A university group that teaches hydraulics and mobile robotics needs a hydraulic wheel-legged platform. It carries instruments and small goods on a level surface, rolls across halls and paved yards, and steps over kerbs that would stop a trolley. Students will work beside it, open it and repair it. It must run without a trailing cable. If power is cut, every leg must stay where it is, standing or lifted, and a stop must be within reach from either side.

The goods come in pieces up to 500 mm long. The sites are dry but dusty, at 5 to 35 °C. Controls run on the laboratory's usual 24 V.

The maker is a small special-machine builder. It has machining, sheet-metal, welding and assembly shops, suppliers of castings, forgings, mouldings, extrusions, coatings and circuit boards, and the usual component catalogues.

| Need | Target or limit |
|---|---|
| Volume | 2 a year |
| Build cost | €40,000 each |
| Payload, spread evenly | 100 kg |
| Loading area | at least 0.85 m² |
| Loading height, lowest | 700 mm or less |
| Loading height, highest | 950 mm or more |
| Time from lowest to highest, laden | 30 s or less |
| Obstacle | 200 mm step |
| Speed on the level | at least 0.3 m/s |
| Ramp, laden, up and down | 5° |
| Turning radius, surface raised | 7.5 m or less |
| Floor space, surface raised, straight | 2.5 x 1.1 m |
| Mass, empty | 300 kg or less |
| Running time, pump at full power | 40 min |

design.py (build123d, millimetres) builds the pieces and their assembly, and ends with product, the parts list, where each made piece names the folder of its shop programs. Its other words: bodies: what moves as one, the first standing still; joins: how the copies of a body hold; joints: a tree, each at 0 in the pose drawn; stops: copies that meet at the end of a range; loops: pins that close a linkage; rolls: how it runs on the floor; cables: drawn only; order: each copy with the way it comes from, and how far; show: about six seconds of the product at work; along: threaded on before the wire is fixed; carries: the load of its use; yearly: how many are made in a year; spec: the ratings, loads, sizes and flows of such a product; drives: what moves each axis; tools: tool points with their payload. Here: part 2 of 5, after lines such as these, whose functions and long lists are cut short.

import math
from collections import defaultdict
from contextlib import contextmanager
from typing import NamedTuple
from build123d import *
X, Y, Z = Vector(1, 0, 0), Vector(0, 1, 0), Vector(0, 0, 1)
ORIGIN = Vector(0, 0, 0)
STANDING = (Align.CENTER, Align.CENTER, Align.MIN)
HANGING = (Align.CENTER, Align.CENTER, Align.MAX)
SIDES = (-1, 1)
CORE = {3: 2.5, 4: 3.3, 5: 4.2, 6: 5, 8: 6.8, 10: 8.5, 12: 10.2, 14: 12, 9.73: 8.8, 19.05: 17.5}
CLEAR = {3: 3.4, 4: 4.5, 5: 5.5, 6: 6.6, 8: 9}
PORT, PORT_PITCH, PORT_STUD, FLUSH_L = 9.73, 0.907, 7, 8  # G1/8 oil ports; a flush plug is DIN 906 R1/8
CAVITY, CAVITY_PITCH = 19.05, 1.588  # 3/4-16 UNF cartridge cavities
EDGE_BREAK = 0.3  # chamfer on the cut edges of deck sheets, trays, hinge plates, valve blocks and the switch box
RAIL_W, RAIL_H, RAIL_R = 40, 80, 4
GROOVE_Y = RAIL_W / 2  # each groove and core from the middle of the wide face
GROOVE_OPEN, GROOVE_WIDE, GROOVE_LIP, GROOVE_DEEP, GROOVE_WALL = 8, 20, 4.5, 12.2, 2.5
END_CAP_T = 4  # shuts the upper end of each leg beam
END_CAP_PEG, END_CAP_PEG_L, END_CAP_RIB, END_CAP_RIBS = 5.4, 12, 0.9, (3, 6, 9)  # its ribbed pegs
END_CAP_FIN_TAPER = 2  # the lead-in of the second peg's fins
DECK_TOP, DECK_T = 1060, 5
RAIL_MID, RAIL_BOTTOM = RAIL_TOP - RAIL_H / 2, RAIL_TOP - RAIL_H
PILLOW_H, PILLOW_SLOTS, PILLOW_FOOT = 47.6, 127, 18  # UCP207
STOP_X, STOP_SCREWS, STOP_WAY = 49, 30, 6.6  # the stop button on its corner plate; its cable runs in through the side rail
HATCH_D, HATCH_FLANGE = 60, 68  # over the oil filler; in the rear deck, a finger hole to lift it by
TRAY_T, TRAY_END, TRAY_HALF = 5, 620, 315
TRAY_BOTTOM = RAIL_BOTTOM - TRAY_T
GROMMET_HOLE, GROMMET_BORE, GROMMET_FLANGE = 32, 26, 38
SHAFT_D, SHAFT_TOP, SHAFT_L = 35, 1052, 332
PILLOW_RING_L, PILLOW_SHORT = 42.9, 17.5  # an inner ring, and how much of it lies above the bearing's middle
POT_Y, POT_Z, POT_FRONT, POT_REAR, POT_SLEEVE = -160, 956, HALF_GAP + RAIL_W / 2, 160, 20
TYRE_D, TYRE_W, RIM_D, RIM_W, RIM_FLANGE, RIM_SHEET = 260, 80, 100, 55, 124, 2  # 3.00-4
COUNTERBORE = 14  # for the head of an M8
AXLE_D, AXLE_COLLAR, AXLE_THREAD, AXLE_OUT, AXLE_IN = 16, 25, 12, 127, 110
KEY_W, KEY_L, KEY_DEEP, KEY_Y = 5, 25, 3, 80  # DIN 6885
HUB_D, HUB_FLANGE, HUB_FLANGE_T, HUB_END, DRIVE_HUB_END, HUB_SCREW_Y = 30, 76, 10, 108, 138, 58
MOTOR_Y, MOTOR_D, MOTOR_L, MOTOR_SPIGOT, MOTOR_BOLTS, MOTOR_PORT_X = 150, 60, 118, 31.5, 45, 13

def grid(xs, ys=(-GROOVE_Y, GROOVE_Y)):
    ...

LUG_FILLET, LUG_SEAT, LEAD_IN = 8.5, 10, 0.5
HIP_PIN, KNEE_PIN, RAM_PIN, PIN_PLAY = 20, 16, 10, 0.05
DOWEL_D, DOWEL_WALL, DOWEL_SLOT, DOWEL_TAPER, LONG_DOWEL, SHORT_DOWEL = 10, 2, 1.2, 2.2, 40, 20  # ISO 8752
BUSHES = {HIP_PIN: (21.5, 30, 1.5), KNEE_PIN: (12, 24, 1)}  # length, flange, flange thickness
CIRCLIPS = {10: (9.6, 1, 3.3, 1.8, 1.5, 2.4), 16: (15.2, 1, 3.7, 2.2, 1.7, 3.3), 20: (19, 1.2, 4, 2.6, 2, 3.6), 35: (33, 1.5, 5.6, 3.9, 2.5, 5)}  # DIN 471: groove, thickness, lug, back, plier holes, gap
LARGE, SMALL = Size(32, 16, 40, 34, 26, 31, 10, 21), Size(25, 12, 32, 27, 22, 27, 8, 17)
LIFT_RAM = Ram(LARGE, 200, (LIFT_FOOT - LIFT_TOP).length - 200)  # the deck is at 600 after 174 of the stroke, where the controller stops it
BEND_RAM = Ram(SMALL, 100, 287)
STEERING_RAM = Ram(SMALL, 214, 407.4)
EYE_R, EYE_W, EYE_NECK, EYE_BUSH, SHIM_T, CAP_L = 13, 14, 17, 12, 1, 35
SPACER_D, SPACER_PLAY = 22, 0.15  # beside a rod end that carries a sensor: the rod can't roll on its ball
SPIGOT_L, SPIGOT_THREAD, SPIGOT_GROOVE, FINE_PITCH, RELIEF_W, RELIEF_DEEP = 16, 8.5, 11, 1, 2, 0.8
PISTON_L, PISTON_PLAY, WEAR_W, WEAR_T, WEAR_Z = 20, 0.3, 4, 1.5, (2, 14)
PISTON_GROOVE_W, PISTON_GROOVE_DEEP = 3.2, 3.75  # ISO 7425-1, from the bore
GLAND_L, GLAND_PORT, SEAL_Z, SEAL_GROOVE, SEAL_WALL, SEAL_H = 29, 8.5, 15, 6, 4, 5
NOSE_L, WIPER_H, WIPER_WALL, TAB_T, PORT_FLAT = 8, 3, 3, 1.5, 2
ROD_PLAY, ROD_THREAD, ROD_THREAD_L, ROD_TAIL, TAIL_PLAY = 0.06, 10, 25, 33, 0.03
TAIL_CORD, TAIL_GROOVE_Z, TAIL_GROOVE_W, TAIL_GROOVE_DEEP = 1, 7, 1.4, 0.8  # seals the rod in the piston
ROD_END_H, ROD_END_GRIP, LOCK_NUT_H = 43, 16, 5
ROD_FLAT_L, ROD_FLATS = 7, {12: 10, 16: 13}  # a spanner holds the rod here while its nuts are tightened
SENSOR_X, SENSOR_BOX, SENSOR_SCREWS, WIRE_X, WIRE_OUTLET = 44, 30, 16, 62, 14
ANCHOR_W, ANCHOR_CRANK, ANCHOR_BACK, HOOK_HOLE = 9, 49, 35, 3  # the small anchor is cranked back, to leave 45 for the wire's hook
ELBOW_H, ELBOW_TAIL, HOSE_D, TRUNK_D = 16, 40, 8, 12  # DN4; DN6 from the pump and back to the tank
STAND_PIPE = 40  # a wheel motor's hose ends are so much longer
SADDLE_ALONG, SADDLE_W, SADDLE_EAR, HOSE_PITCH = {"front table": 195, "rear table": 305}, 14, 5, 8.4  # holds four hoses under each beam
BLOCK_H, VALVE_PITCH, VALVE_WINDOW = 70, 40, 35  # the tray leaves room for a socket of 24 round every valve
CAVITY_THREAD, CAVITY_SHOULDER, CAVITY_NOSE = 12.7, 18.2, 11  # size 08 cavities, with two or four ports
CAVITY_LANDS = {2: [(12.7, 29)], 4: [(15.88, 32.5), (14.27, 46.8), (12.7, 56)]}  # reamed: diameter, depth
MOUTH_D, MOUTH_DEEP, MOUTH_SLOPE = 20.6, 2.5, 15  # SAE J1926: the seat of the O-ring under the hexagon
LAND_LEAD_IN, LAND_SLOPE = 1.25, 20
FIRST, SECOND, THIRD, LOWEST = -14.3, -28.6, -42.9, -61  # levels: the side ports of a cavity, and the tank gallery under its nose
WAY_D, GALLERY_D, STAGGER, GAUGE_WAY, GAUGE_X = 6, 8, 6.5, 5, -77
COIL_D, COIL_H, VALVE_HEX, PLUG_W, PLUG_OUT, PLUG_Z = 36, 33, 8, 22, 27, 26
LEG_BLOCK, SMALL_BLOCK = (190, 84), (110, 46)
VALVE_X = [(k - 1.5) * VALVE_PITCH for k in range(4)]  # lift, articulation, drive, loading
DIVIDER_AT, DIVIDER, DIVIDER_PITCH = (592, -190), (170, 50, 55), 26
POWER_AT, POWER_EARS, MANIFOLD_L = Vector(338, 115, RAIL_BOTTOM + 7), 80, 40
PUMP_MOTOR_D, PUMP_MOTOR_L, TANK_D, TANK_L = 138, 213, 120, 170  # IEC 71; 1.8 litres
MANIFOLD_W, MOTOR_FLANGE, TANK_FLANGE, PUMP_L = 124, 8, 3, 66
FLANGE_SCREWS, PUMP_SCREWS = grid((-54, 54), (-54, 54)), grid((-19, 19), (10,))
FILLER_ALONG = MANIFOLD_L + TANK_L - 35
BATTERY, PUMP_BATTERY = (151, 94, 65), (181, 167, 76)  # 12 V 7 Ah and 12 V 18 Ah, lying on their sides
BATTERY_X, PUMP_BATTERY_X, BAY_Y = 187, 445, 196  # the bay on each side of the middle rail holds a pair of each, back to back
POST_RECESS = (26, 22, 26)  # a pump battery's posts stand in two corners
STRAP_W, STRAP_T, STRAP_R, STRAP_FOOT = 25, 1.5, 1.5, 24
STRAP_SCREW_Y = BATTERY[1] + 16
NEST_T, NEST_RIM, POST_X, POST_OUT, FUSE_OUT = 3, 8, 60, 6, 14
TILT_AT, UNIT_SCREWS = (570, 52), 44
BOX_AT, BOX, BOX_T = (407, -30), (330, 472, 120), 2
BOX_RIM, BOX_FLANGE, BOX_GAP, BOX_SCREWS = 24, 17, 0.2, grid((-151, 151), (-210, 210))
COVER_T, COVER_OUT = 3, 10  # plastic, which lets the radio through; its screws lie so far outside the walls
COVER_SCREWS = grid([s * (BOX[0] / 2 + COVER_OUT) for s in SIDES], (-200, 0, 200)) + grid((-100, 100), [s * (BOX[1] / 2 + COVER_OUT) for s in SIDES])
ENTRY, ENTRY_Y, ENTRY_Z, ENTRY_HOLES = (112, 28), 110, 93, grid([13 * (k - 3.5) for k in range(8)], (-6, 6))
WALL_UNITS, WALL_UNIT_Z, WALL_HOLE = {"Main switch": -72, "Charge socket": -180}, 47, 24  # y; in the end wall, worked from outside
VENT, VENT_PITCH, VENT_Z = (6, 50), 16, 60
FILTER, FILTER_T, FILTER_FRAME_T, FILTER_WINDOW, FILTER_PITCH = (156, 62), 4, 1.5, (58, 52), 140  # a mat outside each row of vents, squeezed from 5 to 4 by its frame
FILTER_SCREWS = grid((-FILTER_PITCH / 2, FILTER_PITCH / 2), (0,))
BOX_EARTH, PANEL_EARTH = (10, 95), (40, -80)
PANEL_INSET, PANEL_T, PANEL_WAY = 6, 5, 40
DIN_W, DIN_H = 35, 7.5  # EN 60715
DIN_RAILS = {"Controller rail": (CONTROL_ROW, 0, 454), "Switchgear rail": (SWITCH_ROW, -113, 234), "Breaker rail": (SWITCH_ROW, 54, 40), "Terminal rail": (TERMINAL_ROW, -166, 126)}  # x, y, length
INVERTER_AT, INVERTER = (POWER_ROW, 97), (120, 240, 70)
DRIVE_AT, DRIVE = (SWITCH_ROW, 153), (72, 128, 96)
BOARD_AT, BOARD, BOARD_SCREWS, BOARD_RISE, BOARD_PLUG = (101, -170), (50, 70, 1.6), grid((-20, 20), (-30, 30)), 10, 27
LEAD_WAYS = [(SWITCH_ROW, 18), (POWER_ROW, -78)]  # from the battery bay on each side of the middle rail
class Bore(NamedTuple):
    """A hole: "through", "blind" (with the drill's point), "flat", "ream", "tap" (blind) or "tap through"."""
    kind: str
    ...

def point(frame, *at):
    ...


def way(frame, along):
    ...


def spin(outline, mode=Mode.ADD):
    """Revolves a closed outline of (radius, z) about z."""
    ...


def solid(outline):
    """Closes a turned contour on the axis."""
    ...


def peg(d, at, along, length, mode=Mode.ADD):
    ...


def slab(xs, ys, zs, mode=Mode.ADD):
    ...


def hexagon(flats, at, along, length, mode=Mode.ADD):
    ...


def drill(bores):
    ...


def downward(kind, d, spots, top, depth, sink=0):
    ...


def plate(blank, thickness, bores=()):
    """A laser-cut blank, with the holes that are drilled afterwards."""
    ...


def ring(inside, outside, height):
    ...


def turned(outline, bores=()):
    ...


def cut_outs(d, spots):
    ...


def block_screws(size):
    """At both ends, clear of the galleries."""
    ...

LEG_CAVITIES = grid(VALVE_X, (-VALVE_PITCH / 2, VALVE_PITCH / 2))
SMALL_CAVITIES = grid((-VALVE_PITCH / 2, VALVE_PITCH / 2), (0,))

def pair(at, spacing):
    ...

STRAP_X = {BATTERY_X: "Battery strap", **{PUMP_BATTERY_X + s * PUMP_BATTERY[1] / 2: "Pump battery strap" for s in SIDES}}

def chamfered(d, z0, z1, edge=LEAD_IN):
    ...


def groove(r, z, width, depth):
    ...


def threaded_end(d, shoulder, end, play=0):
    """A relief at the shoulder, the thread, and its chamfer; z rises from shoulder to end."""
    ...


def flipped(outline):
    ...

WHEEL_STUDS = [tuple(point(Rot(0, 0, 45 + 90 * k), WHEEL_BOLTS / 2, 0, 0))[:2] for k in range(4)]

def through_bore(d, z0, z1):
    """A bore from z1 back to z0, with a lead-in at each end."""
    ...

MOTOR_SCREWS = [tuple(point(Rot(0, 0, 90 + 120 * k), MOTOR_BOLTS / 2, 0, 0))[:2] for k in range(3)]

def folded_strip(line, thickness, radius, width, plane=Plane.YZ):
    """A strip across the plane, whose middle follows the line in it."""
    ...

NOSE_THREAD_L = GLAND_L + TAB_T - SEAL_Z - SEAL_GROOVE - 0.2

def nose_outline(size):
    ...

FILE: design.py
def nose_inside(size):
    wiper = size.rod / 2 + WIPER_WALL
    return [(wiper, NOSE_L), (wiper, NOSE_L - WIPER_H), (size.rod / 2, NOSE_L - WIPER_H), (size.rod / 2, -NOSE_THREAD_L)]


def nose_flat(size):
    return size.nose / 2 - 1.5


def nose(size):
    """Guides the rod, shuts the seal's groove and carries the wiper."""
    with BuildPart() as piece:
        spin(nose_outline(size) + nose_inside(size))
        for s in SIDES:
            slab((-size.nose, size.nose), (s * nose_flat(size), s * size.nose), (0, NOSE_L), Mode.SUBTRACT)
    return piece.part


def make_large_nose():
    return nose(LARGE)


def make_small_nose():
    return nose(SMALL)


def piston_outline(size):
    r = (size.bore - PISTON_PLAY) / 2
    wear = [groove(r, z - 0.05, WEAR_W + 0.1, WEAR_T + (PIN_PLAY - PISTON_PLAY) / 2) for z in WEAR_Z]
    ends = chamfered(2 * r, 0, PISTON_L)
    return [*ends[:2], *wear[0], *groove(r, (PISTON_L - PISTON_GROOVE_W) / 2, PISTON_GROOVE_W, PISTON_GROOVE_DEEP - PISTON_PLAY / 2), *wear[1], *ends[2:]]


def piston(size):
    return turned(piston_outline(size) + through_bore(size.piston_thread, 0, PISTON_L))


def make_large_piston():
    return piston(LARGE)


def make_small_piston():
    return piston(SMALL)


def rod_length(ram):
    """From the piston's shoulder to the tip."""
    return ram.closed - ROD_END_H + ROD_END_GRIP - CAP_L - SPIGOT_L - PISTON_L


def rod_outline(ram):
    size, tip = ram.size, rod_length(ram)
    seat = (size.piston_thread - TAIL_PLAY) / 2
    sealed = groove(seat, TAIL_GROOVE_Z, TAIL_GROOVE_W, TAIL_GROOVE_DEEP - TAIL_PLAY / 2)
    tail = flipped([(seat, 0), *sealed, (seat, PISTON_L - 4), *threaded_end(size.piston_thread, PISTON_L - 4, ROD_TAIL, TAIL_PLAY)])
    r, shoulder = (size.rod - ROD_PLAY) / 2, tip - ROD_THREAD_L
    return [*tail, (r, 0), (r, shoulder - 1.5), (r - 0.6, shoulder), *threaded_end(ROD_THREAD, shoulder, tip)]


def rod_flats(ram):
    """From and to; they stay outside the wiper."""
    shoulder = rod_length(ram) - ROD_THREAD_L
    return shoulder - ROD_FLAT_L, shoulder


def piston_rod(ram):
    with BuildPart() as piece:
        spin(solid(rod_outline(ram)))
        for s in SIDES:
            slab((-ram.size.rod, ram.size.rod), (s * ROD_FLATS[ram.size.rod] / 2, s * ram.size.rod), rod_flats(ram), Mode.SUBTRACT)
    return piece.part


def make_lift_rod():
    return piston_rod(LIFT_RAM)


def make_articulation_rod():
    return piston_rod(BEND_RAM)


def make_steering_rod():
    return piston_rod(STEERING_RAM)


BALL_D, ROD_END_W, ROD_END_NECK = 19.05, 10.5, 15  # DIN ISO 12240-4, series K
SPACER_BORE, SPACER_RECESS, SPACER_RIM = RAM_PIN + 0.2, 16.2, (EYE_W - ROD_END_W) / 2 - SPACER_PLAY


def make_eye_spacer():
    """Its recess lies on the ball, at z = 0; its rim reaches toward the rod end's body."""
    return turned([(SPACER_D / 2, -SPACER_RIM), (SPACER_D / 2, SHIM_T), (SPACER_BORE / 2, SHIM_T), (SPACER_BORE / 2, 0), (SPACER_RECESS / 2, 0), (SPACER_RECESS / 2, -SPACER_RIM)])


def anchor_blank(size, hook):
    """Clamped under the nose; the draw wire's hook hangs in its end."""
    with BuildSketch() as blank:
        Circle(size.nose / 2 + 1)
        Rectangle(hook + ANCHOR_W / 2, ANCHOR_W, align=(Align.MIN, Align.CENTER))
        cut_outs(size.nose_thread + 0.4, [(0, 0)])
        cut_outs(HOOK_HOLE, [(hook, 0)])
    return blank.sketch


def make_large_wire_anchor():
    return plate(anchor_blank(LARGE, WIRE_X), TAB_T)


def make_small_wire_anchor():
    top, foot = TAB_T / 2, TAB_T / 2 - ANCHOR_BACK
    with BuildPart() as piece:
        Cylinder(SMALL.nose / 2 + 1, TAB_T, align=STANDING)
        folded_strip([(0, top), (ANCHOR_CRANK, top), (ANCHOR_CRANK, foot), (WIRE_X + ANCHOR_W / 2, foot)], TAB_T, TAB_T, ANCHOR_W, Plane.XZ)
        drill(downward("through", SMALL.nose_thread + 0.4, [(0, 0)], TAB_T, TAB_T) + downward("through", HOOK_HOLE, [(WIRE_X, 0)], TAB_T - ANCHOR_BACK, TAB_T))
    return piece.part


SENSOR_HOLES = pair((SENSOR_X, 0), SENSOR_SCREWS)


def sensor_tab_blank():
    with BuildSketch() as blank:
        with Locations((-12, 0)):
            RectangleRounded(SENSOR_X + 20, 24, 5, align=(Align.MIN, Align.CENTER))
        cut_outs(ROD_THREAD + 0.5, [(0, 0)])
        cut_outs(CLEAR[3], SENSOR_HOLES)
    return blank.sketch


def make_sensor_tab():
    return plate(sensor_tab_blank(), TAB_T)


# ---------------------------------------------------------------- valve blocks: the top face is z = 0


class Valve(NamedTuple):
    piece: str
    ports: int
    nose: float = LOWEST  # the level that its nose is drilled down to


class Drilling(NamedTuple):
    """A G1/8 port in a face of a block, the hole behind it, and what is screwed into it."""
    at: Vector
    out: Vector
    depth: float
    takes: str = "Port plug"
    hose: tuple = None
    tail: Vector = -Z
    d: float = WAY_D


class Block(NamedTuple):
    size: tuple
    valves: list  # each with its place
    drillings: list


def from_side(size, side, x, level, to_y, *fitting):
    return Drilling(Vector(x, side * size[1] / 2, level), Y * side, size[1] / 2 - side * to_y, *fitting)


def from_end(size, end, y, level, to_x, *fitting, d=WAY_D):
    return Drilling(Vector(end * size[0] / 2, y, level), X * end, size[0] / 2 - end * to_x, *fitting, d=d)


def link(x, y):
    """Joins the first level to the second, between two valves."""
    return Drilling(Vector(x, y, 0), Z, WAY_D / 2 - SECOND, "Flush plug", d=CORE[PORT])


# Ports from the top down. 4/3 valve: work, pressure, work, tank. Bypass and relief valve: pressure, tank. Freewheel valve: the two motor lines.
# Double check: cylinder, valve, valve, cylinder. Hose A leads to a cylinder's cap, hose B to its gland. Both pass a seat, so a leg is held standing or hanging.
# The float centre vents the checks' pilots, so they shut as soon as the coils drop.
ELBOW, VALVE_ROW, CHECK_ROW = "Hose elbow", -VALVE_PITCH / 2, VALVE_PITCH / 2
BLEEDER = "Bleed elbow"  # between check and cylinder; its screw lets off the oil that the check traps
LIFT_X, BEND_X, DRIVE_X, LOAD_X = VALVE_X
FLOAT, CHECK, BYPASS, RELIEF = Valve("Float centre valve", 4), Valve("Double check valve", 4), Valve("Bypass valve", 2), Valve("Relief valve", 2)
LEG_VALVES = [FLOAT, CHECK, FLOAT, CHECK, Valve("Four way valve", 4), Valve("Freewheel valve", 2, THIRD), BYPASS, RELIEF]
LEG_DRILLINGS = [
    from_side(LEG_BLOCK, 1, LIFT_X + STAGGER, FIRST, CHECK_ROW, BLEEDER, ("lift valve", "A")),
    from_side(LEG_BLOCK, 1, LIFT_X - STAGGER, LOWEST, CHECK_ROW, BLEEDER, ("lift valve", "B")),
    from_side(LEG_BLOCK, 1, BEND_X - STAGGER, LOWEST, CHECK_ROW, BLEEDER, ("articulation valve", "A")),
    from_side(LEG_BLOCK, 1, BEND_X + STAGGER, FIRST, CHECK_ROW, BLEEDER, ("articulation valve", "B")),
    from_side(LEG_BLOCK, 1, DRIVE_X, FIRST, VALVE_ROW, ELBOW, ("drive valve", "A")),
    from_side(LEG_BLOCK, -1, DRIVE_X, THIRD, CHECK_ROW, ELBOW, ("drive valve", "B")),
    from_end(LEG_BLOCK, 1, VALVE_ROW, LOWEST, -1, ELBOW, ("block", "T"), d=CORE[PORT]),
    from_end(LEG_BLOCK, -1, VALVE_ROW, LOWEST, 1, d=CORE[PORT]),
    from_end(LEG_BLOCK, 1, 0, SECOND, DRIVE_X, ELBOW, ("block", "P"), d=GALLERY_D),  # pressure: up to the bypass and relief valves, across to the gallery of the 4/3 valves
    link(LOAD_X, 0), from_side(LEG_BLOCK, -1, DRIVE_X + STAGGER, SECOND, 0), from_end(LEG_BLOCK, -1, VALVE_ROW, SECOND, DRIVE_X - WAY_D, d=GALLERY_D),
    *[way for x in (LIFT_X, BEND_X) for way in (from_side(LEG_BLOCK, -1, x, FIRST, 0), link(x, 0), from_side(LEG_BLOCK, 1, x, SECOND, 0))],
    *[from_side(LEG_BLOCK, -1, x, THIRD, CHECK_ROW) for x in (LIFT_X, BEND_X)],
    *[from_side(LEG_BLOCK, 1, LOAD_X, level, VALVE_ROW) for level in (FIRST, LOWEST)],
    from_end(LEG_BLOCK, -1, CHECK_ROW, FIRST, LIFT_X),  # the transducer reads behind the check valve
    Drilling(Vector(GAUGE_X, CHECK_ROW, -BLOCK_H), -Z, BLOCK_H + FIRST, "Pressure transducer", d=GAUGE_WAY)]
INNER_X, OUTER_X = (x for x, _ in SMALL_CAVITIES)
TO_TANK = from_end(SMALL_BLOCK, 1, 0, LOWEST, INNER_X, "Trunk elbow", ("block", "T"), d=CORE[PORT])
STEERING_DRILLINGS = [
    *[from_side(SMALL_BLOCK, side, INNER_X, level, 0, "Hose tee", ("valve", line), X) for line, side, level in (("A", 1, FIRST), ("B", -1, THIRD))],
    TO_TANK, from_end(SMALL_BLOCK, 1, 0, FIRST, 0, ELBOW, ("block", "P"), (Y - Z).normalized()), link(0, 0), from_end(SMALL_BLOCK, -1, 0, SECOND, 0)]
RETURN_DRILLINGS = [
    *[from_side(SMALL_BLOCK, side, x, FIRST, 0, ELBOW, (f"{end} {hand}", "T")) for end, x in (("rear", INNER_X), ("front", OUTER_X)) for hand, side in (("right", -1), ("left", 1))],
    TO_TANK, from_end(SMALL_BLOCK, 1, 0, FIRST, INNER_X + WAY_D)]
BLOCKS = {
    "Leg block": Block(LEG_BLOCK, list(zip(LEG_VALVES, LEG_CAVITIES)), LEG_DRILLINGS),
    "Steering block": Block(SMALL_BLOCK, list(zip((Valve("Steering valve", 4), RELIEF), SMALL_CAVITIES)), STEERING_DRILLINGS),
    "Back pressure block": Block(SMALL_BLOCK, list(zip((BYPASS, RELIEF), SMALL_CAVITIES)), RETURN_DRILLINGS)}


def lands(ports):
    """Diameter, top and bottom of each bore that a seal of the cartridge sits in."""
    bottoms = [depth for _, depth in CAVITY_LANDS[ports]]
    return [(d, top, bottom) for (d, bottom), top in zip(CAVITY_LANDS[ports], [CAVITY_SHOULDER, *bottoms])]


def tapers(ports):
    """The mouth, and the lead-in of each land: (radius, z) of the upper and the lower edge."""
    mouth, lead_in = MOUTH_DEEP * math.tan(math.radians(MOUTH_SLOPE)), LAND_LEAD_IN * math.tan(math.radians(LAND_SLOPE))
    return [((MOUTH_D / 2, 0), (MOUTH_D / 2 - mouth, -MOUTH_DEEP)), *[((d / 2 + lead_in, -top), (d / 2, -top - LAND_LEAD_IN)) for d, top, _ in lands(ports)]]


def cavity(ports):
    mouth, *lead_ins = tapers(ports)
    threaded = [(CAVITY / 2, -MOUTH_DEEP - 0.3), (CAVITY / 2, -CAVITY_THREAD), (CORE[CAVITY] / 2, -CAVITY_THREAD), (CORE[CAVITY] / 2, -CAVITY_SHOULDER)]
    return turned(solid([*mouth, *threaded, *[p for lead_in, (d, _, bottom) in zip(lead_ins, lands(ports)) for p in (*lead_in, (d / 2, -bottom))]]))


def block_bores(block):
    noses = [Bore("blind", CAVITY_NOSE, Vector(x, y, 0), -Z, 2 - valve.nose) for valve, (x, y) in block.valves]
    ports = [Bore("tap", PORT, way.at, -way.out, FLUSH_L + 3 if way.takes == "Flush plug" else PORT_STUD + 2) for way in block.drillings]
    ways = [Bore("blind", way.d, way.at, -way.out, way.depth) for way in block.drillings]
    return noses + ports + ways + downward("tap", 8, block_screws(block.size), 0, 17)


def valve_block(name):
    block = BLOCKS[name]
    with BuildPart() as piece:
        Box(*block.size, BLOCK_H, align=HANGING)
        for valve, spot in block.valves:
            add(Pos(*spot) * cavity(valve.ports), mode=Mode.SUBTRACT)
        drill(block_bores(block))
    return piece.part


def make_leg_block():
    return valve_block("Leg block")


def make_steering_block():
    return valve_block("Steering block")


def make_back_pressure_block():
    return valve_block("Back pressure block")


# ---------------------------------------------------------------- electrical panel


def nest_blank():
    """Lies on the tray round the four batteries of a bay."""
    near, far = BATTERY_X - BATTERY[0] / 2 - NEST_RIM, PUMP_BATTERY_X + PUMP_BATTERY[1] + NEST_RIM
    with BuildSketch() as blank:
        with Locations((near, 0)):
            Rectangle(far - near, 2 * (BATTERY[1] + NEST_RIM), align=(Align.MIN, Align.CENTER))
        with Locations(*grid(STRAP_X, (0,))):
            Rectangle(STRAP_W, 2 * (BATTERY[1] + STRAP_FOOT))
        fillet(blank.vertices(), 3)
        for x, length, width in ((BATTERY_X, BATTERY[0], 2 * BATTERY[1]), (PUMP_BATTERY_X, 2 * PUMP_BATTERY[1], PUMP_BATTERY[0])):
            with Locations((x, 0)):
                RectangleRounded(length + 1, width + 1, 1, mode=Mode.SUBTRACT)
        cut_outs(CLEAR[5], grid(STRAP_X, (-STRAP_SCREW_Y, STRAP_SCREW_Y)))
    return blank.sketch


def make_battery_nest():
    return plate(nest_blank(), NEST_T)


STRAPPED = {"Battery strap": (2 * BATTERY[1], BATTERY[2]), "Pump battery strap": (PUMP_BATTERY[0], PUMP_BATTERY[2])}  # width and height of what each holds down


def strap_line(name):
    width, height = STRAPPED[name]
    side, top, foot = (width + STRAP_T) / 2 + 1, height - NEST_T + STRAP_T / 2, BATTERY[1] + STRAP_FOOT
    return [(-foot, STRAP_T / 2), (-side, STRAP_T / 2), (-side, top), (side, top), (side, STRAP_T / 2), (foot, STRAP_T / 2)]


def strap(name):
    with BuildPart() as piece:
        folded_strip(strap_line(name), STRAP_T, STRAP_R, STRAP_W)
        drill(downward("through", CLEAR[5], pair((0, 0), 2 * STRAP_SCREW_Y), STRAP_T, STRAP_T))
    return piece.part


def make_battery_strap():
    return strap("Battery strap")


def make_pump_battery_strap():
    return strap("Pump battery strap")


def din_screws(length):
    return pair((0, 0), length - 30)


def moved(spots, at):
    return [(x + at[0], y + at[1]) for x, y in spots]


def unit_feet(size):
    return pair((0, 0), size[1] + 12)


PANEL_BORES = [
    *downward("tap through", 4, [spot for x, y, length in DIN_RAILS.values() for spot in moved(din_screws(length), (x, y))], PANEL_T, PANEL_T),
    *downward("tap through", 4, moved(unit_feet(INVERTER), INVERTER_AT) + moved(unit_feet(DRIVE), DRIVE_AT), PANEL_T, PANEL_T),
    *downward("tap through", 3, moved(BOARD_SCREWS, BOARD_AT), PANEL_T, PANEL_T),
    *downward("tap through", 5, [PANEL_EARTH], PANEL_T, PANEL_T)]


def panel_blank():
    with BuildSketch() as blank:
        RectangleRounded(BOX[0] - 2 * PANEL_INSET, BOX[1] - 2 * PANEL_INSET, 4)
        cut_outs(CLEAR[5], BOX_SCREWS)
        cut_outs(PANEL_WAY, LEAD_WAYS)
    return blank.sketch


def make_panel():
    return plate(panel_blank(), PANEL_T, PANEL_BORES)


CLINCH_NUTS = {4: (5.4, 7.9), 5: (6.4, 8.7)}  # hole, outside
BOX_BEND = 2 * BOX_T  # outside radius
BOX_WALLS = {turn: (BOX[1 - k % 2] / 2, BOX[k % 2]) for k, turn in enumerate((0, 90, 180, 270))}  # turn from +y: reach, length
VENTS = {0: 0, 180: 0, 270: -INVERTER_AT[1]}  # turn of the wall: the middle of its vents, along it


def box_rim():
    """What lies against the tray."""
    with BuildSketch() as rim:
        Rectangle(BOX[0] - 2 * BOX_BEND, BOX[1] - 2 * BOX_BEND)
        RectangleRounded(BOX[0] - 2 * BOX_RIM, BOX[1] - 2 * BOX_RIM, 10, mode=Mode.SUBTRACT)
        cut_outs(CLEAR[5], BOX_SCREWS)
    return rim.sketch


def wall_openings(turn):
    """Along the wall, and down from the tray. Air passes the inverter from the side wall to the end wall."""
    with BuildSketch() as openings:
        if turn == 90:
            with Locations(*grid((-ENTRY_Y, ENTRY_Y), (ENTRY_Z,))):
                RectangleRounded(*ENTRY, 4)
            with Locations(BOX_EARTH):
                Circle(CLINCH_NUTS[5][0] / 2)
        else:
            with Locations((VENTS[turn], VENT_Z)):
                with GridLocations(VENT_PITCH, 0, 8, 1):
                    SlotOverall(VENT[1], VENT[0], rotation=90)
                with GridLocations(FILTER_PITCH, 0, 2, 1):
                    Circle(CLINCH_NUTS[4][0] / 2)
        if turn == 270:
            with Locations(*[(-y, WALL_UNIT_Z) for y in WALL_UNITS.values()]):
                Circle(WALL_HOLE / 2)
                with GridLocations(UNIT_SCREWS, 0, 2, 1):
                    Circle(CLEAR[4] / 2)
    return openings.sketch


def wall_length(length):
    return length - 2 * BOX_T - 2 * BOX_GAP


def box_wall(turn):
    """A wall with its flange, before it is turned from +y. Brushing breaks the cut edges at its ends, along the flange and round vents and windows."""
    reach, length = BOX_WALLS[turn]
    wall, flange = reach - BOX_T / 2, BOX[2] - BOX_T / 2
    with BuildPart() as piece:
        folded_strip([(wall, BOX_BEND), (wall, flange), (reach + BOX_FLANGE, flange)], BOX_T, BOX_T, wall_length(length))
        extrude(Plane.XZ.offset(-reach).location * wall_openings(turn), amount=BOX_T, both=True, mode=Mode.SUBTRACT)
        inner, outer, tip = piece.faces().filter_by(Axis.Y).sort_by(Axis.Y)
        ends = piece.faces().filter_by(Axis.X).filter_by(lambda face: abs(face.center().X) > length / 2 - BOX_BEND)
        openings = [edge for face in (inner, outer) for wire in face.inner_wires() if wire.edges().filter_by(GeomType.LINE) for edge in wire.edges()]
        chamfer([*(ends + [tip]).edges().filter_by_position(Axis.Z, 2 * BOX_BEND, BOX[2] + BOX_T), *openings], EDGE_BREAK)
    return piece.part


def make_switch_box():
    with BuildPart() as piece:
        extrude(box_rim(), amount=BOX_T, dir=Z)
        for turn, (reach, length) in BOX_WALLS.items():
            side, wall = Rot(0, 0, turn), reach - BOX_T / 2
            across = Plane(side * Plane.YZ.location)
            folded_strip([(reach - BOX_RIM / 4, BOX_T / 2), (wall, BOX_T / 2), (wall, BOX_RIM / 4)], BOX_T, BOX_T, length - 2 * BOX_BEND, across)
            add(side * box_wall(turn))
        drill(downward("through", CLINCH_NUTS[4][0], COVER_SCREWS, BOX[2], BOX_T))
    return piece.part


def cover_blank():
    with BuildSketch() as blank:
        RectangleRounded(BOX[0] + 2 * BOX_FLANGE, BOX[1] + 2 * BOX_FLANGE, BOX_FLANGE)
        cut_outs(CLEAR[4], COVER_SCREWS)
    return blank.sketch


def make_box_cover():
    return plate(cover_blank(), COVER_T)


def filter_blank():
    with BuildSketch() as blank:
        RectangleRounded(*FILTER, 4)
        cut_outs(CLEAR[4], FILTER_SCREWS)
    return blank.sketch


def filter_frame_blank():
    """The bar in the middle lies between two vents."""
    with BuildSketch() as blank:
        add(filter_blank())
        with GridLocations(FILTER_WINDOW[0] + 4, 0, 2, 1):
            RectangleRounded(*FILTER_WINDOW, 3, mode=Mode.SUBTRACT)
    return blank.sketch


def make_filter_frame():
    return plate(filter_frame_blank(), FILTER_FRAME_T)


def make_sensor_supply_board():
    with BuildPart() as board:
        Box(*BOARD, align=STANDING)
        drill(downward("through", 3.2, BOARD_SCREWS, BOARD[2], BOARD[2]))
    return board.part


# ---------------------------------------------------------------- standard parts


def shank(d, length):
    return [(d / 2 - 0.6, -length), (d / 2, 0.6 - length), (d / 2, 0)]


def socket_screw(outline, key, top, depth):
    with BuildPart() as screw:
        spin(solid(outline))
        hexagon(key, Z * top, -Z, depth, Mode.SUBTRACT)
    return screw.part


def make_cap_screw(d, length):
    head, key = {3: (5.5, 2.5), 4: (7, 3), 5: (8.5, 4), 6: (10, 5), 8: (13, 6)}[d]
    return socket_screw([*shank(d, length), (head / 2, 0), *chamfered(head, 0, d, d / 10)[2:]], key, d, 0.55 * d)


def make_button_screw(d, length):
    head, key = {5: (9.5, 3), 8: (14, 5)}[d]
    dome = [(r * head / 2, z * 0.55 * d) for r, z in ((1, 0), (1, 0.15), (0.9, 0.4), (0.68, 0.77), (0.41, 1))]
    return socket_screw([*shank(d, length), *dome], key, 0.55 * d, 0.32 * d)


def make_countersunk_screw(d, length):
    return socket_screw([*shank(d, length)[:2], (d / 2, -0.62 * d), (1.12 * d, 0)], {4: 2.5, 5: 3, 8: 5}[d], 0, 0.44 * d)


def make_set_screw(d, length):
    return socket_screw(shank(d, length), d / 2, 0, 2.3)


def make_hex_bolt(d, length):
    flats, height = {8: (13, 5.3), 14: (21, 8.8)}[d]
    with BuildPart() as bolt:
        spin(solid(shank(d, length)))
        hexagon(flats, ORIGIN, Z, height)
    return bolt.part


def make_nut(d, flats, height, collar=0):
    with BuildPart() as nut:
        hexagon(flats, ORIGIN, Z, height)
        if collar:
            peg(flats - 1, Z * height, Z, collar)
        peg(d, ORIGIN, Z, height + collar, Mode.SUBTRACT)
    return nut.part


WASHERS = {4: (4.3, 9, 0.8), 5: (5.3, 10, 1), 12: (13, 24, 2.5), 14: (15, 28, 2.5)}  # bore, outside, thickness


def make_washer(d):
    return ring(*WASHERS[d])


def make_clinch_nut(d):
    hole, outside = CLINCH_NUTS[d]
    return turned([(d / 2, -0.9), (hole / 2, -0.9), (hole / 2, 0), (outside / 2, 0), (outside / 2, 2), (d / 2, 2)])


def make_slot_nut(d):
    """Its shoulders bear under the groove's lips at z = 0; the groove runs along x."""
    half = [(3.9, 1.2), (3.9, 0), (6.75, 0), (6.75, -4), (4.35, -6.4)]
    with BuildPart() as nut:
        with BuildSketch(Plane.YZ.offset(-8)):
            Polygon(*half[::-1], *[(-y, z) for y, z in half], align=None)
        extrude(amount=22)
        peg(3.5, Vector(11, 0, -6), -Z, GROOVE_DEEP - GROOVE_LIP - 6)  # the sprung ball
        Cylinder(d / 2, 20, mode=Mode.SUBTRACT)
    return nut.part


def make_circlip(d):
    groove_d, thick, lug, back, hole, gap = CIRCLIPS[d]
    inner, across = groove_d / 2, gap / 2 + hole
    with BuildPart() as clip:
        with BuildSketch() as flat:
            with Locations((0, 0.2 * back)):
                Circle(inner + 0.8 * back)
            with Locations((-across, -0.6 * inner), (across, -0.6 * inner)):
                Rectangle(2 * hole, inner + lug, align=(Align.CENTER, Align.MAX))
            Circle(inner + lug, mode=Mode.INTERSECT)
            Circle(inner, mode=Mode.SUBTRACT)
            Rectangle(gap, inner + 2 * lug, align=(Align.CENTER, Align.MAX), mode=Mode.SUBTRACT)
            fillet(flat.vertices(), 0.15 * back)
            cut_outs(hole, grid((-across, across), (-math.sqrt((inner + lug - hole) ** 2 - across**2),)))
        extrude(amount=thick)
    return clip.part


def make_flanged_bush(d, outside):
    length, flange, thick = BUSHES[d]
    return turned([(d / 2, thick), (d / 2, thick - length), *chamfered(outside, thick - length, 0)[:2], (outside / 2, 0), (flange / 2, 0), (flange / 2, thick)])


def make_key():
    with BuildPart() as key:
        with BuildSketch():
            SlotOverall(KEY_L, KEY_W)
        extrude(amount=KEY_W)
    return key.part


def make_spring_pin(length):
    """Drawn as it sits in its hole, with the slot toward +x."""
    r, bore = DOWEL_D / 2, DOWEL_D / 2 - DOWEL_WALL
    with BuildPart() as pin:
        spin([(bore, 0), (r - 1, 0), (r, -DOWEL_TAPER), (r, DOWEL_TAPER - length), (r - 1, -length), (bore, -length)])
        slab((0, r), (-DOWEL_SLOT / 2, DOWEL_SLOT / 2), (-length, 0), Mode.SUBTRACT)
    return pin.part


def make_profile_end_cap():
    """Its pegs are knocked into the profile's cores. Their thin ribs, moulded 0.5 larger, bend over and grip; they are drawn as they sit.
    One peg has ring ribs and locates the cap. The other has two fins across the cap: it stops the cap turning, and has 0.7 of room each way toward the first."""
    crest = math.sqrt(CORE[8] ** 2 - END_CAP_RIB**2) / 2
    with BuildPart() as piece:
        with BuildSketch():
            RectangleRounded(RAIL_W, RAIL_H, RAIL_R)
        extrude(amount=END_CAP_T)
        fillet(piece.edges().group_by(Axis.Z)[-1], END_CAP_T / 2)
        for x, y in grid((0,)):
            peg(END_CAP_PEG, Vector(x, y, 0), -Z, END_CAP_PEG_L)
        chamfer(piece.edges().group_by(Axis.Z)[0], LEAD_IN)
        for depth in END_CAP_RIBS:
            peg(CORE[8], Vector(0, -GROOVE_Y, -depth), -Z, END_CAP_RIB)
        half = [(crest, 0), (crest, -END_CAP_RIBS[-1]), (END_CAP_PEG / 2 - LEAD_IN, -END_CAP_RIBS[-1] - END_CAP_FIN_TAPER)]
        with BuildSketch(Plane.XZ.offset(-GROOVE_Y)):
            Polygon(*half[::-1], *[(-x, z) for x, z in half], align=None)
        extrude(amount=END_CAP_RIB / 2, both=True)
    return piece.part


def make_o_ring(outside, cord):
    with BuildPart() as o_ring:
        Torus((outside - cord) / 2, cord / 2)
    return o_ring.part


def make_wear_ring(size):
    return ring(size.bore - PIN_PLAY - 2 * WEAR_T, size.bore - PIN_PLAY, WEAR_W)


def make_piston_seal(size):
    """A PTFE slide ring on a rubber energiser, drawn in one"""
    r, root = size.bore / 2, size.bore / 2 - PISTON_GROOVE_DEEP
    half = [(root - 0.45, 0.4), (root + 0.5, 1.3), (r - 1.4, 1.3), (r - 1.4, 1.5), (r - 0.2, 1.5), (r, 1.2)]
    return turned(half + flipped(half))


def make_rod_seal(size):
    """A U-cup: the heel lies on z = 0, the lips open to +z."""
    r, w = size.rod / 2, SEAL_WALL
    return turned([(r + 0.2, 0), (r + w - 0.2, 0), (r + w + 0.2, 4), (r + w - 0.5, SEAL_H), (r + w - 1.2, SEAL_H), (r + w / 2, 2.8), (r + 1.2, SEAL_H), (r + 0.5, SEAL_H), (r - 0.25, 4)])


def make_wiper(size):
    r = size.rod / 2
    return turned([(r + 1, 0), (r + WIPER_WALL, 0), (r + WIPER_WALL, WIPER_H), (r + 1.2, WIPER_H), (r + 0.5, WIPER_H + 0.8), (r - 0.2, WIPER_H + 0.8)])

def make_rod_end():
    with BuildPart() as body:
        with Locations(Rot(90, 0, 0)):
            Cylinder(EYE_R, ROD_END_W)
        fillet(body.edges().filter_by(GeomType.CIRCLE), 0.15 * ROD_END_W)
        peg(ROD_END_NECK, Z * -ROD_END_H, Z, ROD_END_H - BALL_D / 4 - EYE_R / 2)
        hexagon(17, Z * -ROD_END_H, Z, 6.5)
        peg(ROD_THREAD, Z * -ROD_END_H, Z, 20, Mode.SUBTRACT)
        with Locations(*[Pos(0, s * ROD_END_W / 2, 0) * Rot(90, 0, 0) for s in SIDES]):  # the race lies a little below the eye's faces
            Cylinder(0.35 * BALL_D + 0.3 * EYE_R, 0.1 * ROD_END_W, mode=Mode.SUBTRACT)
        Sphere(BALL_D / 2 + 0.03, mode=Mode.SUBTRACT)
    return body.part


def make_rod_end_ball():
    with BuildPart() as ball:
        Sphere(BALL_D / 2)
        Box(BALL_D, EYE_W, BALL_D, mode=Mode.INTERSECT)
        with Locations(Rot(90, 0, 0)):
            Cylinder(RAM_PIN / 2, EYE_W, mode=Mode.SUBTRACT)
    return ball.part


# UCP207: the foot stands on z = 0, the shaft lies along y, and the grub screws are toward -y.
PILLOW_HUB, PILLOW_SEAT, PILLOW_INSERT_W, PILLOW_RING = 45.4, 72, 20, 46.1
PILLOW_AXIS = Pos(0, 0, PILLOW_H) * Rot(90, 0, 0)
PILLOW_GRUB = Bore("tap through", 8, Vector(PILLOW_RING / 2, -19.6, PILLOW_H), -X, (PILLOW_RING - SHAFT_D) / 2)


def make_pillow_block():
    with BuildPart() as housing:
        with BuildSketch():
            RectangleRounded(167, 48, 14.4)
            with GridLocations(PILLOW_SLOTS, 0, 2, 1):
                SlotOverall(21, 17, mode=Mode.SUBTRACT)
        extrude(amount=PILLOW_FOOT)
        with BuildSketch(Plane.XZ):
            with Locations((0, PILLOW_H)):
                Circle(PILLOW_HUB)
            Polygon((-50.8, 9), (50.8, 9), (PILLOW_HUB - 0.1, PILLOW_H), (0.1 - PILLOW_HUB, PILLOW_H), align=None)
        extrude(amount=15.5, both=True)
        for d, out in ((7, 3), (4.4, 7)):  # grease nipple
            peg(d, Z * PILLOW_H, way(Rot(0, 40, 0), Z), PILLOW_HUB + out)
        with Locations(PILLOW_AXIS):
            Sphere(PILLOW_SEAT / 2 + 0.2, mode=Mode.SUBTRACT)  # the insert swivels in this seat
        Box(77, 34, 10.8, mode=Mode.SUBTRACT)  # hollow below
    return housing.part


def make_pillow_block_outer_ring():
    with BuildPart() as outer:
        with Locations(PILLOW_AXIS):
            Sphere(PILLOW_SEAT / 2)
            Cylinder(PILLOW_SEAT, PILLOW_INSERT_W, mode=Mode.INTERSECT)
            Cylinder(PILLOW_RING / 2 + 0.05, PILLOW_INSERT_W, mode=Mode.SUBTRACT)
    return outer.part


def make_pillow_block_inner_ring():
    with BuildPart() as inner:
        peg(PILLOW_RING, point(PILLOW_AXIS, 0, 0, -PILLOW_SHORT), -Y, PILLOW_RING_L)
        peg(SHAFT_D, point(PILLOW_AXIS, 0, 0, -PILLOW_SHORT), -Y, PILLOW_RING_L, Mode.SUBTRACT)
        peg(PILLOW_GRUB.d, PILLOW_GRUB.at, PILLOW_GRUB.along, PILLOW_RING / 2, Mode.SUBTRACT)  # one of its two grub screws is drawn
    return inner.part


def grommet(bore, hole, flange, sheet, blind=False):
    """The sheet lies between z = 0 and its thickness."""
    half = [(hole / 2, sheet / 2), (flange / 2, sheet / 2), (flange / 2 - 1, sheet / 2 + 2), (bore / 2 + 1, sheet / 2 + 2), (bore / 2, sheet / 2 + 1)]
    with BuildPart() as piece:
        spin([(r, z + sheet / 2) for r, z in half + flipped(half)])
        if blind:
            peg(hole, Z * sheet, Z, 2)
    return piece.part


def make_grommet():
    return grommet(GROMMET_BORE, GROMMET_HOLE, GROMMET_FLANGE, TRAY_T)


def make_hatch_plug():
    return grommet(HATCH_D - 6, HATCH_D, HATCH_FLANGE, DECK_T, True)


def make_carrier_plug():
    r, head = (COUNTERBORE + 0.3) / 2, COUNTERBORE / 2 + 1.5  # the rubber is squeezed by 0.3
    return turned([(0, 1.5), (head, 1.5), (head, 0), (r, 0), (r, -5), (r - 0.7, -6), (r - 2, -6), (r - 2, 0), (0, 0)])


EARTH_PALM, EARTH_WIRE = 1.7, Vector(15.75, 0, 2.4)


def make_earth_lug():
    with BuildPart() as lug:
        Cylinder(4.25, EARTH_PALM, align=STANDING)
        slab((0, 9), (-2.4, 2.4), (0, EARTH_PALM))
        peg(4.8, EARTH_WIRE, -X, 7)
        peg(3.1, EARTH_WIRE, -X, 6, Mode.SUBTRACT)
        Cylinder(2.65, 4 * EARTH_PALM, mode=Mode.SUBTRACT)
    return lug.part


# ---------------------------------------------------------------- bought units: their outsides and mountings

TREAD_BLOCKS, TREAD_DEEP, TYRE_WALL = 36, 3, 8


def make_tyre():
    middle, tall = (TYRE_D + RIM_D) / 4, (TYRE_D - RIM_D) / 2
    crown = 0.46 * tall

    def carcass(inset, mode=Mode.ADD):
        with Locations((middle, 0)):
            RectangleRounded(tall - 2 * inset, TYRE_W - 2 * inset, crown - inset, mode=mode)

    with BuildPart() as tyre:
        with BuildSketch(Plane.XZ):
            carcass(0)
            with Locations((RIM_D / 2 + 8, 0)):
                Rectangle(16, RIM_W)
            carcass(TYRE_WALL, Mode.SUBTRACT)
            with Locations((RIM_D / 2 + 5, 0)):
                Rectangle(14, RIM_W - 26, mode=Mode.SUBTRACT)
            with Locations((RIM_FLANGE / 2 - 9, RIM_W), (RIM_FLANGE / 2 - 9, -RIM_W)):
                Rectangle(19, RIM_W, mode=Mode.SUBTRACT)
            for s in SIDES:
                for turn in (5, 32):  # the grooves that run round
                    with Locations(Pos(TYRE_D / 2 - crown, s * (TYRE_W / 2 - crown)) * Rot(0, 0, s * turn) * Pos(crown, 0)):
                        Rectangle(2 * TREAD_DEEP - 1, 3, mode=Mode.SUBTRACT)
        revolve(axis=Axis.Z)
        with BuildPart(mode=Mode.PRIVATE) as notch:
            with BuildSketch(Plane.XZ):
                carcass(-2)
                carcass(TREAD_DEEP, Mode.SUBTRACT)
                with Locations((TYRE_D / 2 - 20, 2)):
                    Rectangle(30, TYRE_W, align=Align.MIN, mode=Mode.INTERSECT)
            extrude(amount=2, both=True)
        with Locations(*[Rot(0, 0, 180 * k / TREAD_BLOCKS) * Rot(180 * k, 0, 0) for k in range(2 * TREAD_BLOCKS)]):
            add(notch.part, mode=Mode.SUBTRACT)
    return tyre.part


def make_rim():
    """Two pressed halves, back to back."""
    seat, edge, lip = RIM_D / 2, RIM_W / 2, RIM_FLANGE / 2
    half = [(HUB_D / 2 + 0.1, RIM_SHEET), (seat - 7, RIM_SHEET), (seat - RIM_SHEET, 7), (seat - RIM_SHEET, edge), (seat, edge + RIM_SHEET),
            (lip - 4, edge + RIM_SHEET), (lip - 1.5, edge + 5), (lip, edge + 3.5), (lip - 3, edge), (seat, edge)]
    with BuildPart() as rim:
        spin(half + flipped(half))
        drill(downward("through", 8.5, WHEEL_STUDS, RIM_SHEET, 2 * RIM_SHEET))
        peg(8, Vector(seat - 9, 0, 1), Z, 24)  # the tube's valve
    return rim.part


MOTOR_PORTS = [(s * MOTOR_PORT_X, 0) for s in SIDES]
MOTOR_BORES = [*[Bore("tap through", 6, Vector(x, y, 0), Z, 13) for x, y in MOTOR_SCREWS], *downward("tap through", PORT, MOTOR_PORTS, MOTOR_L, 10)]


def make_wheel_motor():
    r = MOTOR_D / 2
    seams = [p for z in (72, 78, 96) for p in groove(r, z, 0.8, 0.6)]  # housing, distributor plate, gear set, end cover
    with BuildPart() as case:
        spin(solid([(MOTOR_SPIGOT / 2, -4), (MOTOR_SPIGOT / 2, 0), *chamfered(MOTOR_D, 0, MOTOR_L, 1)[:2], *seams, *chamfered(MOTOR_D, 0, MOTOR_L, 3)[2:]]))
        peg(AXLE_D + 0.1, Z * -4, Z, 54, Mode.SUBTRACT)
        peg(28.1, Z * 9.9, Z, 40.1, Mode.SUBTRACT)
        for s in SIDES:
            hexagon(8, Vector(0, s * 21, MOTOR_L), Z, 3)
        drill(MOTOR_BORES)
    return case.part


def make_wheel_motor_shaft():
    with BuildPart() as shaft:
        spin(solid([*chamfered(AXLE_D - 0.02, -35, 10)[:2], ((AXLE_D - 0.02) / 2, 10), (14, 10), (14, 49.9)]))  # with its spool valve
        slab((4, AXLE_D / 2 + 2), (-KEY_W / 2, KEY_W / 2), (-32, -12))
    return shaft.part


FERRULE_FLOOR = ELBOW_TAIL - 10


def hose_end(tails, hose=HOSE_D, bore=5, pipe=0):
    with BuildPart() as fitting:
        peg(PORT, ORIGIN, -Z, PORT_STUD)
        hexagon(14, ORIGIN, Z, 5)
        peg(11, Z * 5, Z, ELBOW_H)
        for tail in tails:
            peg(9, Z * ELBOW_H, tail, 20 + pipe)
            hexagon(hose + 4, Z * ELBOW_H + tail * 9, tail, 9)
            peg(hose + 3, Z * ELBOW_H + tail * (20 + pipe), tail, ELBOW_TAIL - 20)
        for tail in tails:
            peg(hose, Z * ELBOW_H + tail * (FERRULE_FLOOR + pipe), tail, 10, Mode.SUBTRACT)
            peg(hose / 2, Z * ELBOW_H, tail, ELBOW_TAIL + pipe, Mode.SUBTRACT)
        peg(5, Z * -1, Z, ELBOW_H + 4, Mode.SUBTRACT)
        peg(bore, Z * -PORT_STUD, Z, PORT_STUD, Mode.SUBTRACT)
    return fitting.part


def make_hose_elbow():
    return hose_end([X])


def make_long_hose_elbow():
    return hose_end([X], pipe=STAND_PIPE)


def make_bleed_elbow():
    """A hose elbow with a bleed screw in its head."""
    top = ELBOW_H + 5
    with BuildPart() as fitting:
        add(hose_end([X]))
        peg(5, Z * (top - 1), Z, 8)
        hexagon(8, Z * (top + 1), Z, 4)
    return fitting.part


def make_hose_tee():
    return hose_end([X, -X])


def make_trunk_elbow():
    return hose_end([X], TRUNK_D)


def make_trunk_tee():
    return hose_end([X, -X], TRUNK_D)


def make_restrictor_elbow():
    """Oil goes in freely, past an orifice plate that lifts, and comes out through its orifice."""
    return hose_end([X], bore=4)


def make_hose_saddle():
    with BuildPart() as saddle:
        Box(SADDLE_W, RAIL_W + 12, SADDLE_EAR, align=STANDING)
        Box(SADDLE_W, 2 * HOSE_PITCH + 8, 2 * HOSE_PITCH + 4, align=STANDING)
        Box(SADDLE_W, 2 * HOSE_PITCH + 0.4, 2 * HOSE_PITCH + 0.4, align=STANDING, mode=Mode.SUBTRACT)
        drill(downward("through", CLEAR[5], grid((0,)), SADDLE_EAR, SADDLE_EAR))
    return saddle.part


def make_port_plug():
    return socket_screw([*shank(PORT, PORT_STUD), (7, 0), (7, 3)], 5, 3, 5)


def make_flush_plug():
    return socket_screw(shank(PORT, FLUSH_L), 5, 0, 4)  # the thread's taper is drawn parallel


SENSOR_BORES = [Bore("tap through", 3, Vector(x, y, 0), Z, 9) for x, y in SENSOR_HOLES]
SENSOR_LEAD = Vector(SENSOR_X, 26, SENSOR_BOX / 2)


def make_wire_sensor():
    with BuildPart() as sensor:
        with Locations((SENSOR_X, 0)):
            Box(SENSOR_BOX, 24, SENSOR_BOX, align=STANDING)
        fillet(sensor.edges().filter_by(Axis.Y), 4)
        peg(13, Vector(WIRE_X, 0, -WIRE_OUTLET), Z, WIRE_OUTLET + 26)  # wire outlet
        peg(24, SENSOR_LEAD, -Y, 15)  # potentiometer
        drill(SENSOR_BORES)
    return sensor.part


POT_SPAN, POT_STROKE, POT_IN, POT_BODY = POT_FRONT + POT_REAR, 100, 52, 172


def pot_eye():
    face = Y * (TRAY_BOTTOM - POT_Z - 0.2)
    peg(14, face, -Y, POT_SLEEVE - 0.4)
    peg(8.05, face, -Y, POT_SLEEVE - 0.4, Mode.SUBTRACT)


def make_steering_potentiometer():
    with BuildPart() as body:
        slab((-9, 9), (-9, 9), (12, POT_BODY))
        peg(8, Z * 5, Z, 8)
        pot_eye()
        peg(12.2, Z * 20, Z, POT_STROKE + 6, Mode.SUBTRACT)
        peg(6.1, Z * 20, Z, POT_BODY, Mode.SUBTRACT)
    return body.part


def make_steering_potentiometer_rod():
    length = POT_SPAN - POT_IN - 20
    with BuildPart() as rod:
        peg(6, Z * -5, -Z, length - 5)
        peg(12, Z * -length, Z, 6)
        pot_eye()
    return rod.part


CARTRIDGE_THREAD = 11


def cartridge(ports, head, coils=0):
    """A screw-in valve: its sleeve has a seal for each land of its cavity."""
    sleeve, above = [], CARTRIDGE_THREAD
    for d, top, bottom in lands(ports):
        sleeve += [(d / 2 - 0.8, -above), (d / 2 - 0.8, -top - 2), (d / 2 - 0.02, -top - 2), (d / 2 - 0.02, -top - 5.5)]
        above = top + 5.5
    sleeve += [(d / 2 - 0.8, -above), (d / 2 - 0.8, 1.5 - bottom)]
    with BuildPart() as valve:
        spin(solid([*sleeve[::-1], (CAVITY / 2, -CARTRIDGE_THREAD), (CAVITY / 2, 0), *head]))
        hexagon(24, ORIGIN, Z, VALVE_HEX)
        if coils:
            slab((-PLUG_W / 2, PLUG_W / 2), (-COIL_D / 2 + 3, -PLUG_OUT - 6), (PLUG_Z - 10, PLUG_Z + 10 + (coils - 1) * COIL_H))  # the plug, with a way in and a way out for the loom
    return valve.part


def make_solenoid_valve(coils):
    stack = [p for k in range(coils) for p in chamfered(COIL_D, VALVE_HEX + k * COIL_H, VALVE_HEX + (k + 1) * COIL_H - 0.1, 1.5)]
    top = stack[-1][1]
    return cartridge(2 * coils, [(CAVITY / 2, VALVE_HEX), *stack, (9, top), (9, top + 8)], coils)


def make_relief_valve():
    return cartridge(2, [(CAVITY / 2, 34), (7, 34), (7, 40), (4, 40), (4, 52)])


def make_double_check_valve():
    return cartridge(4, [(CAVITY / 2, VALVE_HEX + 16)])


TRANSDUCER_L = 42


def make_pressure_transducer():
    with BuildPart() as transducer:
        spin(solid([*shank(PORT, PORT_STUD), (9, 0), (9, 32), (6, 34), (6, TRANSDUCER_L)]))
        hexagon(19, ORIGIN, Z, 8)
    return transducer.part


DIVIDER_OUTLETS = [Bore("tap through", PORT, Vector((k - 2) * DIVIDER_PITCH, 0, -DIVIDER[2]), Z, 10) for k in range(5)]
DIVIDER_INLET = Bore("tap through", PORT, Vector(DIVIDER[0] / 2, 0, -38), -X, 10)
DIVIDER_BORES = [*DIVIDER_OUTLETS, DIVIDER_INLET, *downward("tap through", 8, block_screws(DIVIDER), 0, 16)]


def make_flow_divider():
    with BuildPart() as divider:
        Box(*DIVIDER, align=HANGING)
        fillet(divider.edges().filter_by(Axis.X), 6)
        with GridLocations(DIVIDER_PITCH, DIVIDER[1], 6, 2):  # seams between the sections
            Box(1, 1.6, DIVIDER[2], align=HANGING, mode=Mode.SUBTRACT)
        drill(DIVIDER_BORES)
    return divider.part


# The power unit: the motor's flange is z = 0, the tank lies toward +z, and +y is downward.
def flange(z, thickness):
    with BuildSketch(Plane.XY.offset(z)) as face:
        RectangleRounded(MANIFOLD_W, MANIFOLD_W, 10)
        cut_outs(CLEAR[6], FLANGE_SCREWS)
    extrude(face.sketch, amount=thickness)


def make_pump_motor():
    with BuildPart() as motor:
        with BuildSketch(Plane.XY.offset(-40)):
            Circle(0.44 * PUMP_MOTOR_D)
            with PolarLocations(0.45 * PUMP_MOTOR_D, 24):
                Rectangle(0.098 * PUMP_MOTOR_D, 3)
        extrude(amount=-120)
        spin(solid([(PUMP_MOTOR_D / 2 - 7, -PUMP_MOTOR_L), (PUMP_MOTOR_D / 2, 7 - PUMP_MOTOR_L), (PUMP_MOTOR_D / 2, -158)]))  # fan cowl
        spin(solid([(66, -50), (66, -36), (52.5, -30), (52.5, 0)]))  # front shield
        flange(0, -MOTOR_FLANGE)
        slab((-47, 47), (55, 112), (-142, -48))  # terminal box
        peg(14.2, ORIGIN, -Z, 170, Mode.SUBTRACT)
        peg(62.6, Z * -59.9, -Z, 70.2, Mode.SUBTRACT)
    return motor.part


def make_pump_rotor():
    """The motor's rotor and shaft, with the coupling that drives the pump."""
    return turned(solid([(7, -169.9), (7, -130), (31, -130), (31, -60), (7, -60), (7, 6), (14, 6), (14, 36), (5, 36), (5, MANIFOLD_L + 30)]))


POWER_DROP = POWER_AT.Z - RAIL_BOTTOM
MANIFOLD_PORTS = [Bore("tap through", PORT, Vector(s * 35, MANIFOLD_W / 2, MANIFOLD_L / 2), -Y, 10) for s in SIDES]  # return, pressure
MANIFOLD_BORES = [
    *MANIFOLD_PORTS, *[Bore("tap through", 8, Vector(s * POWER_EARS, POWER_DROP, MANIFOLD_L / 2), -Y, 16) for s in SIDES],
    *downward("tap through", 6, FLANGE_SCREWS + PUMP_SCREWS, MANIFOLD_L, 16), *[Bore("tap through", 6, Vector(x, y, 0), Z, 16) for x, y in FLANGE_SCREWS]]


def make_pump_manifold():
    with BuildPart() as manifold:
        Box(MANIFOLD_W, MANIFOLD_W, MANIFOLD_L, align=STANDING)
        slab((-POWER_EARS - 10, POWER_EARS + 10), (POWER_DROP - 16, POWER_DROP), (0, MANIFOLD_L))
        for s in SIDES:  # relief valve and check valve
            hexagon(22, Vector(s * MANIFOLD_W / 2, -40, MANIFOLD_L / 2), X * s, 8)
        peg(32, ORIGIN, Z, MANIFOLD_L, Mode.SUBTRACT)
        drill(MANIFOLD_BORES)
    return manifold.part


def make_gear_pump():
    with BuildPart() as pump:
        with BuildSketch(Plane.XY.offset(MANIFOLD_L)):
            with Locations((0, 10)):
                RectangleRounded(56, 70, 14)
            cut_outs(CLEAR[6], PUMP_SCREWS)
        extrude(amount=PUMP_L)
        peg(12, Vector(0, 34, MANIFOLD_L + PUMP_L), Z, 25)
        peg(34, Vector(0, 34, MANIFOLD_L + PUMP_L + 24), Z, 40)  # suction filter
        peg(10.1, Z * MANIFOLD_L, Z, 30.1, Mode.SUBTRACT)
    return pump.part


def make_oil_tank():
    r, end = TANK_D / 2, MANIFOLD_L + TANK_L
    with BuildPart() as tank:
        spin(solid([(r, MANIFOLD_L), (r, end - 12), (r - 12, end)]))
        flange(MANIFOLD_L, TANK_FLANGE)
        spin(solid([(r - 1.5, MANIFOLD_L), (r - 1.5, end - 12.6), (r - 12.6, end - 1.5)]), Mode.SUBTRACT)
        peg(26, Vector(0, 1.2 - r, FILLER_ALONG), -Y, 11)  # filler, breather and dipstick
    return tank.part


STOP_BORES = [Bore("tap through", 4, Vector(s * STOP_SCREWS / 2, 0, 0), Z, 12.5) for s in SIDES]


def make_stop_base():
    return turned(solid([(28, 0), (28, 11), (25, 14), (15, 14)]), STOP_BORES)


def make_stop_button():
    with BuildPart() as head:
        spin(solid([(14, 14), (14, 26), (20, 28), (20, 44)]))
        fillet(head.edges().group_by(Axis.Z)[-1], 5)
    return head.part


BATTERY_POSTS = {"+": Vector(-POST_X, BATTERY[1] / 2 + POST_OUT, 48), "-": Vector(-POST_X, BATTERY[1] / 2 + POST_OUT, 17)}


def make_battery():
    with BuildPart() as battery:
        Box(*BATTERY, align=STANDING)
        fillet(battery.edges().filter_by(Axis.Y), 3)
        for post in BATTERY_POSTS.values():
            peg(8, post, -Y, 7)
    return battery.part


PUMP_POSTS = {pole: Vector(s * (PUMP_BATTERY[0] - POST_RECESS[0]) / 2, PUMP_BATTERY[1] / 2 - POST_RECESS[1] + POST_OUT, PUMP_BATTERY[2] - POST_RECESS[2] / 2) for pole, s in zip("+-", SIDES)}


def make_pump_battery():
    with BuildPart() as battery:
        Box(*PUMP_BATTERY, align=STANDING)
        fillet(battery.edges().filter_by(Axis.Y), 3)
        for post in PUMP_POSTS.values():
            with Locations(post - Y * POST_OUT):
                Box(*POST_RECESS, align=(Align.CENTER, Align.MIN, Align.CENTER), mode=Mode.SUBTRACT)
            peg(8, post, -Y, 7)
    return battery.part


def make_battery_fuse():
    """Pushed onto the plus post, which it covers."""
    with BuildPart() as fuse:
        with Locations(BATTERY_POSTS["+"] - Y * POST_OUT):
            Box(16, FUSE_OUT, 20, align=(Align.CENTER, Align.MIN, Align.CENTER))
        peg(7.96, BATTERY_POSTS["+"], -Y, POST_OUT, Mode.SUBTRACT)
    return fuse.part


def make_entry_plate():
    """Snaps into the wall, which lies between z = 0 and its thickness."""
    with BuildPart() as piece:
        for lip, z, height in ((3, -2, 2), (0, 0, BOX_T), (3, BOX_T, 3)):
            with BuildSketch(Plane.XY.offset(z)):
                RectangleRounded(ENTRY[0] + 2 * lip, ENTRY[1] + 2 * lip, 4 + lip)
            extrude(amount=height)
        drill(downward("through", 6.5, ENTRY_HOLES, BOX_T + 3, BOX_T + 5))
    return piece.part


def make_din_rail(length):
    half = [(12.5, 0), (13.5, 0), (13.5, DIN_H - 1), (DIN_W / 2, DIN_H - 1), (DIN_W / 2, DIN_H), (12.5, DIN_H), (12.5, 1)]
    with BuildPart() as din:
        with BuildSketch(Plane.XZ):
            Polygon(*half[1:], *[(-x, z) for x, z in half[:0:-1]], align=None)
        extrude(amount=length / 2, both=True)
        drill(downward("through", CLEAR[4], din_screws(length), 1, 1))
    return din.part


DIN_UNITS = {  # width along the rail, depth, height, what it is
    "Controller": (110, 80, 62, "programmable controller, base unit 24 V 7 W, with 4 relay outputs 2 A on a common of their own"),
    "Analogue module": (46, 80, 62, "controller analogue module 24 V 2 W"),
    "Large output module": (70, 80, 62, "controller output module, 16 x 24 V 0.75 A"),
    "Output module": (46, 80, 62, "controller output module, 8 x 24 V 0.75 A"),
    "Contactor": (45, 76, 80, "contactor, 2 poles 100 A DC, coil 24 V"),
    "Fuse block": (72, 76, 58, "fuse holders, 80 A, 15 A and 3 A"),
    "Distribution block": (36, 76, 50, "single-pole distribution terminal block 125 A, six ways to 25 mm2"),
    "Earth terminals": (32, 50, 40, "row of four earth terminals to 6 mm2"),
    "Terminal row": (114, 48, 40, "row of 15 rail terminals to 4 mm2 32 A with bridges, and three fuse terminals 10 A"),
    "Breaker": (18, 76, 66, "residual-current circuit breaker 230 V 6 A, 30 mA"),
    "Radio module": (30, 76, 58, "wireless serial link 24 V 1 W")}
TERMINAL_STEP, TERMINAL_PITCH, END_CLIP_W = 14, 8, 6
LEAD_WAY, PUMP_WAY = 4.5, 8.5  # take leads to 4 mm2, and to 25 mm2
BRIDGED = ("stop return", "control on", "valves on", "control +", "control -", "valves +", "valves -")
